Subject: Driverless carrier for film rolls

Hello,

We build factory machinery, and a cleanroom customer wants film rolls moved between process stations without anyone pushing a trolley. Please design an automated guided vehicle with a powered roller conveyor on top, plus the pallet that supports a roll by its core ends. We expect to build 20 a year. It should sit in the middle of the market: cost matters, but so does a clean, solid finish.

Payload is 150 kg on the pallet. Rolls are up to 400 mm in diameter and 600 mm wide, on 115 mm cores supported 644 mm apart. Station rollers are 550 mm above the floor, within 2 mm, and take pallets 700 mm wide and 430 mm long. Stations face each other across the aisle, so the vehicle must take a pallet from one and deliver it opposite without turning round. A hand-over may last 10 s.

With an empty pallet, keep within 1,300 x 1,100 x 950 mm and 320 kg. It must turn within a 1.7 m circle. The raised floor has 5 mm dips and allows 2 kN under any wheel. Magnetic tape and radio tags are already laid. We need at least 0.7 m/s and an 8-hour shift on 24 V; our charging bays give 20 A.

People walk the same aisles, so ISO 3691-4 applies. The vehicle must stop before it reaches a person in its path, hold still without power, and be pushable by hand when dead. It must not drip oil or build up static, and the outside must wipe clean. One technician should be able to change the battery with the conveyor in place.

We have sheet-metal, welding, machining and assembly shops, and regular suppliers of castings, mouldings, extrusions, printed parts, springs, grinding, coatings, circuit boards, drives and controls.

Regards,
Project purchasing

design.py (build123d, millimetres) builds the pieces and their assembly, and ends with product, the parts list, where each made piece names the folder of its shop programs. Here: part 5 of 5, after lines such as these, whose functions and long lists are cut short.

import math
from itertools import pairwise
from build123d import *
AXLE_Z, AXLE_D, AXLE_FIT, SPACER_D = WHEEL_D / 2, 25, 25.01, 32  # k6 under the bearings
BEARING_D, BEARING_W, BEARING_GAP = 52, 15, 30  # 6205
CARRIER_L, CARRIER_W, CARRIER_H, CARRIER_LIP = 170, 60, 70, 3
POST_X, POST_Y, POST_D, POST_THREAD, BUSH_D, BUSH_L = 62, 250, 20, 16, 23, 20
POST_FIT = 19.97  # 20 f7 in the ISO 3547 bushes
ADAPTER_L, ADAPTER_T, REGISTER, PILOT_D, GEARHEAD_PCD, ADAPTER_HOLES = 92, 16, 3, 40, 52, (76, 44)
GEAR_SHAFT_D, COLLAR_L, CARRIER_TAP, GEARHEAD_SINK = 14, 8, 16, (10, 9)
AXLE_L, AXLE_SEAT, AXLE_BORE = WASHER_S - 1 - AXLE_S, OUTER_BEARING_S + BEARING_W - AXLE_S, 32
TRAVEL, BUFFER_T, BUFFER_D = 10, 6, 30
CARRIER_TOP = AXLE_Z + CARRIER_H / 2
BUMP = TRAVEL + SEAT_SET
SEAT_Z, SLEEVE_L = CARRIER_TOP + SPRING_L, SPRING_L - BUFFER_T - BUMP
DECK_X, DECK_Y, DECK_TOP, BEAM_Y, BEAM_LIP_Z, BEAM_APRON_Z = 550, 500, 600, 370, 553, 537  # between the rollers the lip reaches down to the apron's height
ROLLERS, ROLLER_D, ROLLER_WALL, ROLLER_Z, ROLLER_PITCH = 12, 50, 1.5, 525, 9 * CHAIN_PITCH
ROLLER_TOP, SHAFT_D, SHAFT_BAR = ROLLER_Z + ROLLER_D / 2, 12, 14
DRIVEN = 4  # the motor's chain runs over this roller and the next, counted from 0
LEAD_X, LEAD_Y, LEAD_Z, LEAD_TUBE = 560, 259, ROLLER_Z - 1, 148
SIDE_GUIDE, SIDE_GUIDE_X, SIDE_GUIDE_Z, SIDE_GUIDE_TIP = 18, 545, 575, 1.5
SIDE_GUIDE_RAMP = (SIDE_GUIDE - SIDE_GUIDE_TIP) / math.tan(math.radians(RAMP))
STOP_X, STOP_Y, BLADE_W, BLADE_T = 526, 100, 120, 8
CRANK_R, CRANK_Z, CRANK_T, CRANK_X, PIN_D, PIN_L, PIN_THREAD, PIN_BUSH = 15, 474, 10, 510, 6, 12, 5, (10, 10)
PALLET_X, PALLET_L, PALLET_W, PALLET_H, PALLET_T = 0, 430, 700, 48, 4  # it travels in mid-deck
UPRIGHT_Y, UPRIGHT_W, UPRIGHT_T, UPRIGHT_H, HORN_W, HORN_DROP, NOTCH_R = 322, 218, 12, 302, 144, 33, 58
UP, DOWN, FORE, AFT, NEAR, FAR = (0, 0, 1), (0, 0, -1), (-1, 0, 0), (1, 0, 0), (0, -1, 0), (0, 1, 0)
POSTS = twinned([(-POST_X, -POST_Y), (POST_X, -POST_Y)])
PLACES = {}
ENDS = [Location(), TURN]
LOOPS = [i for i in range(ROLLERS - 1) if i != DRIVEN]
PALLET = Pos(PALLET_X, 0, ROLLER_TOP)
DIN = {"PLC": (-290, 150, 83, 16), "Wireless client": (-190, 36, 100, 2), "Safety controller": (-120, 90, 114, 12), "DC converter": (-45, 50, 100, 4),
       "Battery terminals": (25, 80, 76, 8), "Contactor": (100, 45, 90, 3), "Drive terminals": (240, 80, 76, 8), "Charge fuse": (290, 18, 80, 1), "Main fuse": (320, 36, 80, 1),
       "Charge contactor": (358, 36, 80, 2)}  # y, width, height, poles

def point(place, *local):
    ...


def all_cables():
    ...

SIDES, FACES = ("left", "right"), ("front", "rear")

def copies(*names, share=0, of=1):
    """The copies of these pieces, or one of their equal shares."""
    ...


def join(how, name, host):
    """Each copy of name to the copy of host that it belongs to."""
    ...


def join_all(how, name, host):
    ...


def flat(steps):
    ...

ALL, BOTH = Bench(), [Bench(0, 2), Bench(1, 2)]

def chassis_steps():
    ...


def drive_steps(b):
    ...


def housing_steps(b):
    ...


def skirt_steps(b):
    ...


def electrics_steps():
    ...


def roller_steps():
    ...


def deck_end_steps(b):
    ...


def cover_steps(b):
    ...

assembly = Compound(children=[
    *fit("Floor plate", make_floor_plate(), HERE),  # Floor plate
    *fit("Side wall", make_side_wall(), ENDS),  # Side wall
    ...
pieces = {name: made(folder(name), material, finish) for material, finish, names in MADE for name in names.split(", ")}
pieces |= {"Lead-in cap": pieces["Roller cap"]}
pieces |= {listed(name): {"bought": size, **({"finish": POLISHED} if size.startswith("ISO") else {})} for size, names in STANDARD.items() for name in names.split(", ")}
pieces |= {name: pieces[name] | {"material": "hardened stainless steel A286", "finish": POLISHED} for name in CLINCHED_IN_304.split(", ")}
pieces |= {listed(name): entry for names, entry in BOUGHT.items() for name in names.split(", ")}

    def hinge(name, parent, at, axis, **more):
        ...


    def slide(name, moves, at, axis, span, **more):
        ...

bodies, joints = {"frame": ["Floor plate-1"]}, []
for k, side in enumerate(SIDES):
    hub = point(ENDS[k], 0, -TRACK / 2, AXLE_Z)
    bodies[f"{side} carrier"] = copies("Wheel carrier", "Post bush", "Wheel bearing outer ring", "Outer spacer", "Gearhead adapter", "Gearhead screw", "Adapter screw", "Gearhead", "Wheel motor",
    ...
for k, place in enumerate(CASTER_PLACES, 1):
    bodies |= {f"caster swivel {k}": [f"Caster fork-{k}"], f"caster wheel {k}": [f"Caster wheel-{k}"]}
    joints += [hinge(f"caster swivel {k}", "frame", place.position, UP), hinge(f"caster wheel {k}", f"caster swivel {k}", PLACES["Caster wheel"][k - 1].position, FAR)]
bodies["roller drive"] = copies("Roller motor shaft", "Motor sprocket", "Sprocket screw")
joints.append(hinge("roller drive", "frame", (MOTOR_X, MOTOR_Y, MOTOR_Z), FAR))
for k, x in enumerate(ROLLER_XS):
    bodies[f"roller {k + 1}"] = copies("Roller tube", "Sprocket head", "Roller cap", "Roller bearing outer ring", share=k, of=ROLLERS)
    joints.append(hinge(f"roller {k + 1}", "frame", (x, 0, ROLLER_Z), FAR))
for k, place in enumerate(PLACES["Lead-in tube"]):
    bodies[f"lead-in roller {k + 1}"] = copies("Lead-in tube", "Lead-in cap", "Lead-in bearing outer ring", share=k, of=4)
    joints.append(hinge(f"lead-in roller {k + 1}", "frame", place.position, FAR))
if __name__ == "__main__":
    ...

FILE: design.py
    for k, end in enumerate(FACES):
        bodies |= {f"{end} crank": copies("Crank", "Crank pin", "Pin bush", "Crank screw", "Stop motor shaft", share=k, of=2), f"{end} stop": [f"Stop blade-{k + 1}"]}
        joints += [hinge(f"{end} crank", "frame", PLACES["Crank"][k].position, BOTH[k].way(AFT)),
                   slide(f"{end} stop", f"{end} stop", PLACES["Stop blade"][k].position, UP, [0, 2 * CRANK_R])]
    reach = STOP_X - BLADE_T / 2 - PALLET_L / 2
    bodies["pallet"] = copies("Pallet plate", "Pallet pan", "Upright")
    # with a blade down the pallet runs on over that end, onto the station; its range is given between the raised blades
    joints.append(slide("pallet", "pallet", PALLET.position, AFT, [-reach - PALLET_X, reach - PALLET_X], lifts_off=True, after={"front crank": 180, "rear crank": 180}))

    def chained(follows, drive, between, belt):
        return {"follows": f"roller {follows + 1}", "drive": drive, "between": [f"Sprocket head-{follows + 1}", between], "belt": belt}

    couples = [{"follows": f"{side} rotor", "drive": f"{side} wheel", "ratio": 30, "between": [f"Motor rotor-{k}", f"Gearhead shaft-{k}"], "unit": True} for k, side in enumerate(SIDES, 1)]
    couples += [chained(i, "roller drive", "Motor sprocket-1", "Motor chain-1") for i in (DRIVEN, DRIVEN + 1)]
    couples += [chained(follows, f"roller {leads + 1}", f"Sprocket head-{leads + 1}", f"Roller chain-{LOOPS.index(min(follows, leads)) + 1}")
                for leads, follows in [*pairwise(range(DRIVEN, -1, -1)), *pairwise(range(DRIVEN + 1, ROLLERS))]]
    couples.append({"follows": "pallet", "drive": f"roller {DRIVEN + 1}", "between": ["Pallet plate-1", f"Roller tube-{DRIVEN + 1}"], "friction": True})

    joins = [  # frames are MIG welded, housings and stainless pieces TIG welded, nuts projection welded
        *(j for name in ("Side wall", "End wall") for j in join("weld", name, "Floor plate")), *(j for name in ("End wall", "Caster plate") for j in join_all("weld", name, "Side wall")),
        *join("weld", "Bulkhead", "Caster plate"), *join("weld", "End wall", "Caster plate"), *join("weld", "Skirt bracket", "Side wall"),
        *(j for name in ("Side wall", "Bulkhead", "Rib", "Chassis weld nut") for j in join("weld", name, "Chassis top")),
        *join("weld", "Button well", "Front top"), *join("weld", "Housing face", "Housing frame"), *(j for name in ("Housing face", "Housing frame") for j in join("weld", name, "Housing floor")),
        *([top, f"{name}-{k}", "weld"] for k, top in enumerate(("Front top-1", "Rear top-1"), 1) for name in ("Housing face", "Housing frame")),
        *(j for name in ("Pedestal front", "Pedestal back", "Deck bearer") for j in join_all("weld", name, "Pedestal side")), *join("weld", "Bearer weld nut", "Deck bearer"),
        ["Deck bearer-1", "Pedestal front-1", "weld"], ["Deck bearer-2", "Pedestal back-1", "weld"],
        *(j for name in ("Cross tube", "Middle tube") for j in join_all("weld", name, "Rail")), *join("weld", "Motor bracket", "Middle tube"), *join("weld", "Shaft comb", "Rail"), *join("weld", "Sill bar", "End plate"),
        *join("weld", "Tray end", "Drip tray"), *(j for name in ("Chain case back", "Chain case front") for j in join("weld", name, "Chain case band")),
        *join("weld", "Upright", "Pallet plate"), *join("weld", "Pallet pan", "Pallet plate"),
        *(j for name, host in (("End wall nut", "End wall"), ("Skirt nut", "Skirt bracket"), ("Pillar nut", "Chassis top"), ("Shelf foot nut", "Chassis top"), ("Shelf nut", "Battery shelf"), ("Prop nut", "End wall"),
                               ("Housing nut", "Housing floor"), ("Plate nut", "Electrical plate"), ("Board standoff", "Electrical plate"), ("Pedestal nut", "Pedestal side"), ("Rail nut", "Rail"),
                               ("Ear nut", "End plate"), ("Entry nut", "End plate"), ("Guide stud", "End plate"), ("Lead-in nut", "Lead-in bracket"), ("Strut nut", "Rail"), ("Eye nut", "Beam cover"),
                               ("Post bush", "Wheel carrier"), ("Wheel bearing inner ring", "Axle"), ("Lead-in bearing outer ring", "Lead-in cap"),
                               ("Sprocket head", "Roller tube"), ("Roller cap", "Roller tube"), ("Lead-in cap", "Lead-in tube"), ("Grip ring", "Roller shaft")) for j in join("press", name, host)),
        *join("snap", "Safety edge", "Edge rail"),
        *join("crimp", "Rivet nut", "Cross tube"), *join("crimp", "Junction rivet nut", "Middle tube"),
        *([f"Roller bearing outer ring-{2 * k + e + 1}", f"{host}-{k + 1}", "press"] for k in range(ROLLERS) for e, host in enumerate(("Sprocket head", "Roller cap"))),
        *join("glue", "Lamp lens", "Housing face"), *join("glue", "Radio window", "Front top"), *join("glue", "Tyre", "Wheel hub"), *join("glue", "Buffer", "Wheel carrier"), *join("glue", "Tray collar", "Drip tray"),
        *join("glue", "Antenna", "Radio window"), *join("glue", "Cable holder", "Caster plate"), *join("glue", "Cable clip", "Cross tube"), *join("glue", "Trunk holder", "Middle tube"),  # self-adhesive as sold
        *(j for name in DIN for j in join("clamp", name, "DIN rail")),  # by each module's own spring clip
    ]
    order = flat([chassis_steps(), [drive_steps(b) for b in BOTH], electrics_steps(), roller_steps(), [deck_end_steps(b) for b in BOTH], [cover_steps(b) for b in BOTH],
                  ALL.axial("Chassis plug"), [housing_steps(b) for b in BOTH], [skirt_steps(b) for b in BOTH],
                  ALL.group("pallet", ALL.put("Pallet plate"), ALL.put("Upright"), ALL.put("Pallet pan", UP, 320)), ALL.put("@pallet")])
    transfer = math.degrees((reach - PALLET_X - 15) / (ROLLER_D / 2))

    product = {
        "name": "Cleanroom AGV with roller conveyor deck",
        "yearly": 20,
        "pieces": pieces, "bodies": bodies, "joins": joins, "joints": joints, "couples": couples, "order": order,
        "stops": [*({"joint": f"{side} suspension", "at": at, "between": pair} for k, side in enumerate(SIDES) for at, pair in
                    ((-TRAVEL, [f"Buffer-{4 * k + 1}", "Floor plate-1"]), (BUMP, [f"Buffer-{4 * k + 3}", f"Spring seat-{2 * k + 1}"]))),
                  *({"joint": "pallet", "at": s * reach - PALLET_X, "between": ["Pallet pan-1", f"Stop blade-{k}"]} for k, s in ((1, -1), (2, 1)))],
        "loops": [{"between": [f"{end} stop", f"{end} crank"], "type": "slot", "along": list(FAR), "at": list(point(ENDS[k], -STOP_X, STOP_Y, CRANK_Z - CRANK_R)), "axis": list(AFT)} for k, end in enumerate(FACES)],
        "springs": [{"copy": f"Spring-{k + 1}", "from": [f"{SIDES[k // 2]} carrier", [*spot, CARRIER_TOP]], "to": ["frame", [*spot, SEAT_Z]]} for k, spot in enumerate(POSTS)],
        "rolls": {"along": list(AFT), "wheels": [*([f"{side} wheel", f"Tyre-{k}"] for k, side in enumerate(SIDES, 1)), *([f"caster wheel {k}", f"Caster wheel-{k}"] for k in range(1, 5))]},
        "drives": [*({"joint": f"{side} wheel", "by": [f"Wheel motor-{k}", f"Motor rotor-{k}"], "rated": 16, "peak": 40, "speed": 600, "brake": True} for k, side in enumerate(SIDES, 1)),
                   {"joint": "roller drive", "by": ["Roller motor-1", "Roller motor shaft-1"], "rated": 6.5, "peak": 13, "speed": 450, "brake": True},
                   *({"joint": f"{end} crank", "by": [f"Stop motor-{k}", f"Stop motor shaft-{k}"], "rated": 2, "peak": 4, "speed": 180} for k, end in enumerate(FACES, 1))],
        "tools": [{"on": "Pallet pan-1", "at": [PALLET_X, 0, ROLLER_TOP + PALLET_H], "payload_kg": 150}],
        "carries": [{"on": ["Upright-1", "Upright-2"], "newtons": 1500}],
        "tolerances": {
            "Wheel carrier": {"general": "ISO 2768-mK", "datums": [[CARRIER_L / 2 - 5, 0, 0], [BEARING_D / 2, 0, BEARING_W]],
                              "features": [{"at": [0, 0, BEARING_W], "d": BEARING_D, "size": "H7", "ra": 0.8}, *({"at": [x, 0, CARRIER_W / 2], "d": BUSH_D, "size": "H7", "position": 0.05} for x in (-POST_X, POST_X))]},
            "Gearhead adapter": {"general": "ISO 2768-mK", "datums": [[ADAPTER_L / 2 - 5, 0, ADAPTER_T]], "features": [{"at": [0, 0, ADAPTER_T / 2], "d": PILOT_D, "size": "H7", "position": 0.03}]},
            "Axle": {"general": "ISO 2768-mK", "features": [{"at": [0, AXLE_FIT / 2, AXLE_SEAT / 2], "size": "js6", "ra": 0.4}, {"at": [-GEAR_SHAFT_D / 2, 0, AXLE_BORE / 2], "size": "H7"}]},
            "Post": {"general": "ISO 2768-mK", "features": [{"at": [POST_FIT / 2, 0, CARRIER_H], "size": "js7", "ra": 0.4}]}},
        # Supply rails
        #   Battery rail, 24 V 50 A: battery > battery plug > main fuse > isolator > battery terminals.
        #   Charging, 20 A: socket > both poles of the charge contactor > battery terminals, plus by the 25 A fuse. The charger's own 24 V closes the contactor, by two pilot contacts and the blue lead,
        #   so the socket is dead without a plug, and a pack whose BMS has cut off is charged, with the key on or off.
        #   Drive rail, 24 V 50 A: battery terminals > first poles of contactors 1 and 2 > drive terminals > power stages of the wheel drivers (12 A, 30 A peak each) and roller driver (5 A).
        #   Brake rail, 24 V 3 A: battery terminals > second poles of contactors 1 and 2 > output board. No driver is on it, so a coasting motor cannot hold a brake off.
        #   Logic rail, 24 V 5 A: battery terminals > DC converter > PLC, safety controller with both wheel encoders, the three drivers' logic, WLAN client, scanners, screen,
        #   and by the trunks the lamps, buzzers and sensors. It stays up in a safety stop. The key switch works the converter's on/off input, so with the key off the rail is dead.
        #   Past the terminal blocks a supply cable holds both poles, and a trunk the cores of all its sockets; each is drawn as one strand
        # Loads and inputs
        #   Wheel motors and their Hall sensors: wheel drivers, orange cables. Wheel encoders: safety controller, green cables; two more pass their signals on to the wheel drivers.
        #   All three drivers and the battery's BMS (state of charge): CAN to the PLC, violet cables. Wheel brakes: relays of the output board, black cables.
        #   Junction box > deck power plug: roller motor with its Hall sensors to the roller driver; roller brake, and the stop motors by the far trunks, to relays of the output board.
        #   Junction box > deck signal plug > PLC: load sensors, and by the near trunks and deck plug boxes the stop switches, gap sensors, pallet eyes, docking sensors, optical links and buzzers.
        #   Guide bars and lamps: chassis plug boxes > grey trunks > PLC. Tag reader and screen: their own cables to the PLC. Antenna: coax to the WLAN client.
        #   A blade rises, and the vehicle leaves, only while both gap sensors are clear; the rollers draw the pallet 5 mm off a blade before it sinks.
        #   The vehicle leaves only while both load sensors see the pallet, or neither does, so that a pallet travels in mid-deck.
        # Stop circuit: yellow cables, two channels each, to the safety controller
        #   In: stop buttons, safety edges (8k2) and start button (reset) by the yellow trunks; scanners; release handle; the contactors' mirror contacts; both wheel encoders;
        #   the loop through the socket's other two pilot contacts, which bars driving while a plug is in.
        #   Out: the coils of contactors 1 and 2, safe torque off of both wheel drivers, and the scanners' field selection.
        #   Fields follow the measured speed and direction: 800 mm ahead at 0.78 m/s, with a warning field of 1500 mm, on which the PLC (green cable) slows down.
        #   Laden, on a floor of friction 0.3 and in a 5 mm dip, a stop needs 615 mm of that field. The drivers ramp at 0.5 m/s2, which asks a friction of 0.2.
        #   Under 0.15 m/s, for docking, hand-over and backing away, the field leaves out the station's frame, but still covers the floor between it and the vehicle.
        #   The flanks have no guard, so it turns on the spot only at tags in marked zones, with lamps and buzzers on, at 0.3 m/s at the deck's corners.
        "cables": all_cables(),
        "show": [{"move": {"front crank": 180, "rear crank": 180}, "seconds": 1}, {"light": True, "seconds": 0.3}, {"move": {"roll": 700}, "seconds": 2},
                 {"move": {"rear crank": 360}, "seconds": 1}, {"move": {"roller drive": round(transfer)}, "seconds": 1.5}],
        "spec": {"grams": 244000, "size": [2 * (LEAD_X + ROLLER_D / 2), 2 * DECK_Y, ROLLER_TOP + UPRIGHT_H], "volts": 24, "watts": 480, "run_hours": 8,
                 "loads": [{"on": "Side guide-1", "newtons": 510, "way": list(NEAR), "at": [SIDE_GUIDE_RAMP / 2 - SIDE_GUIDE_X, SIDE_GUIDE / 2 - BEAM_Y, SIDE_GUIDE_Z]}]},  # a ramp shoves the laden pallet across the rollers
    }
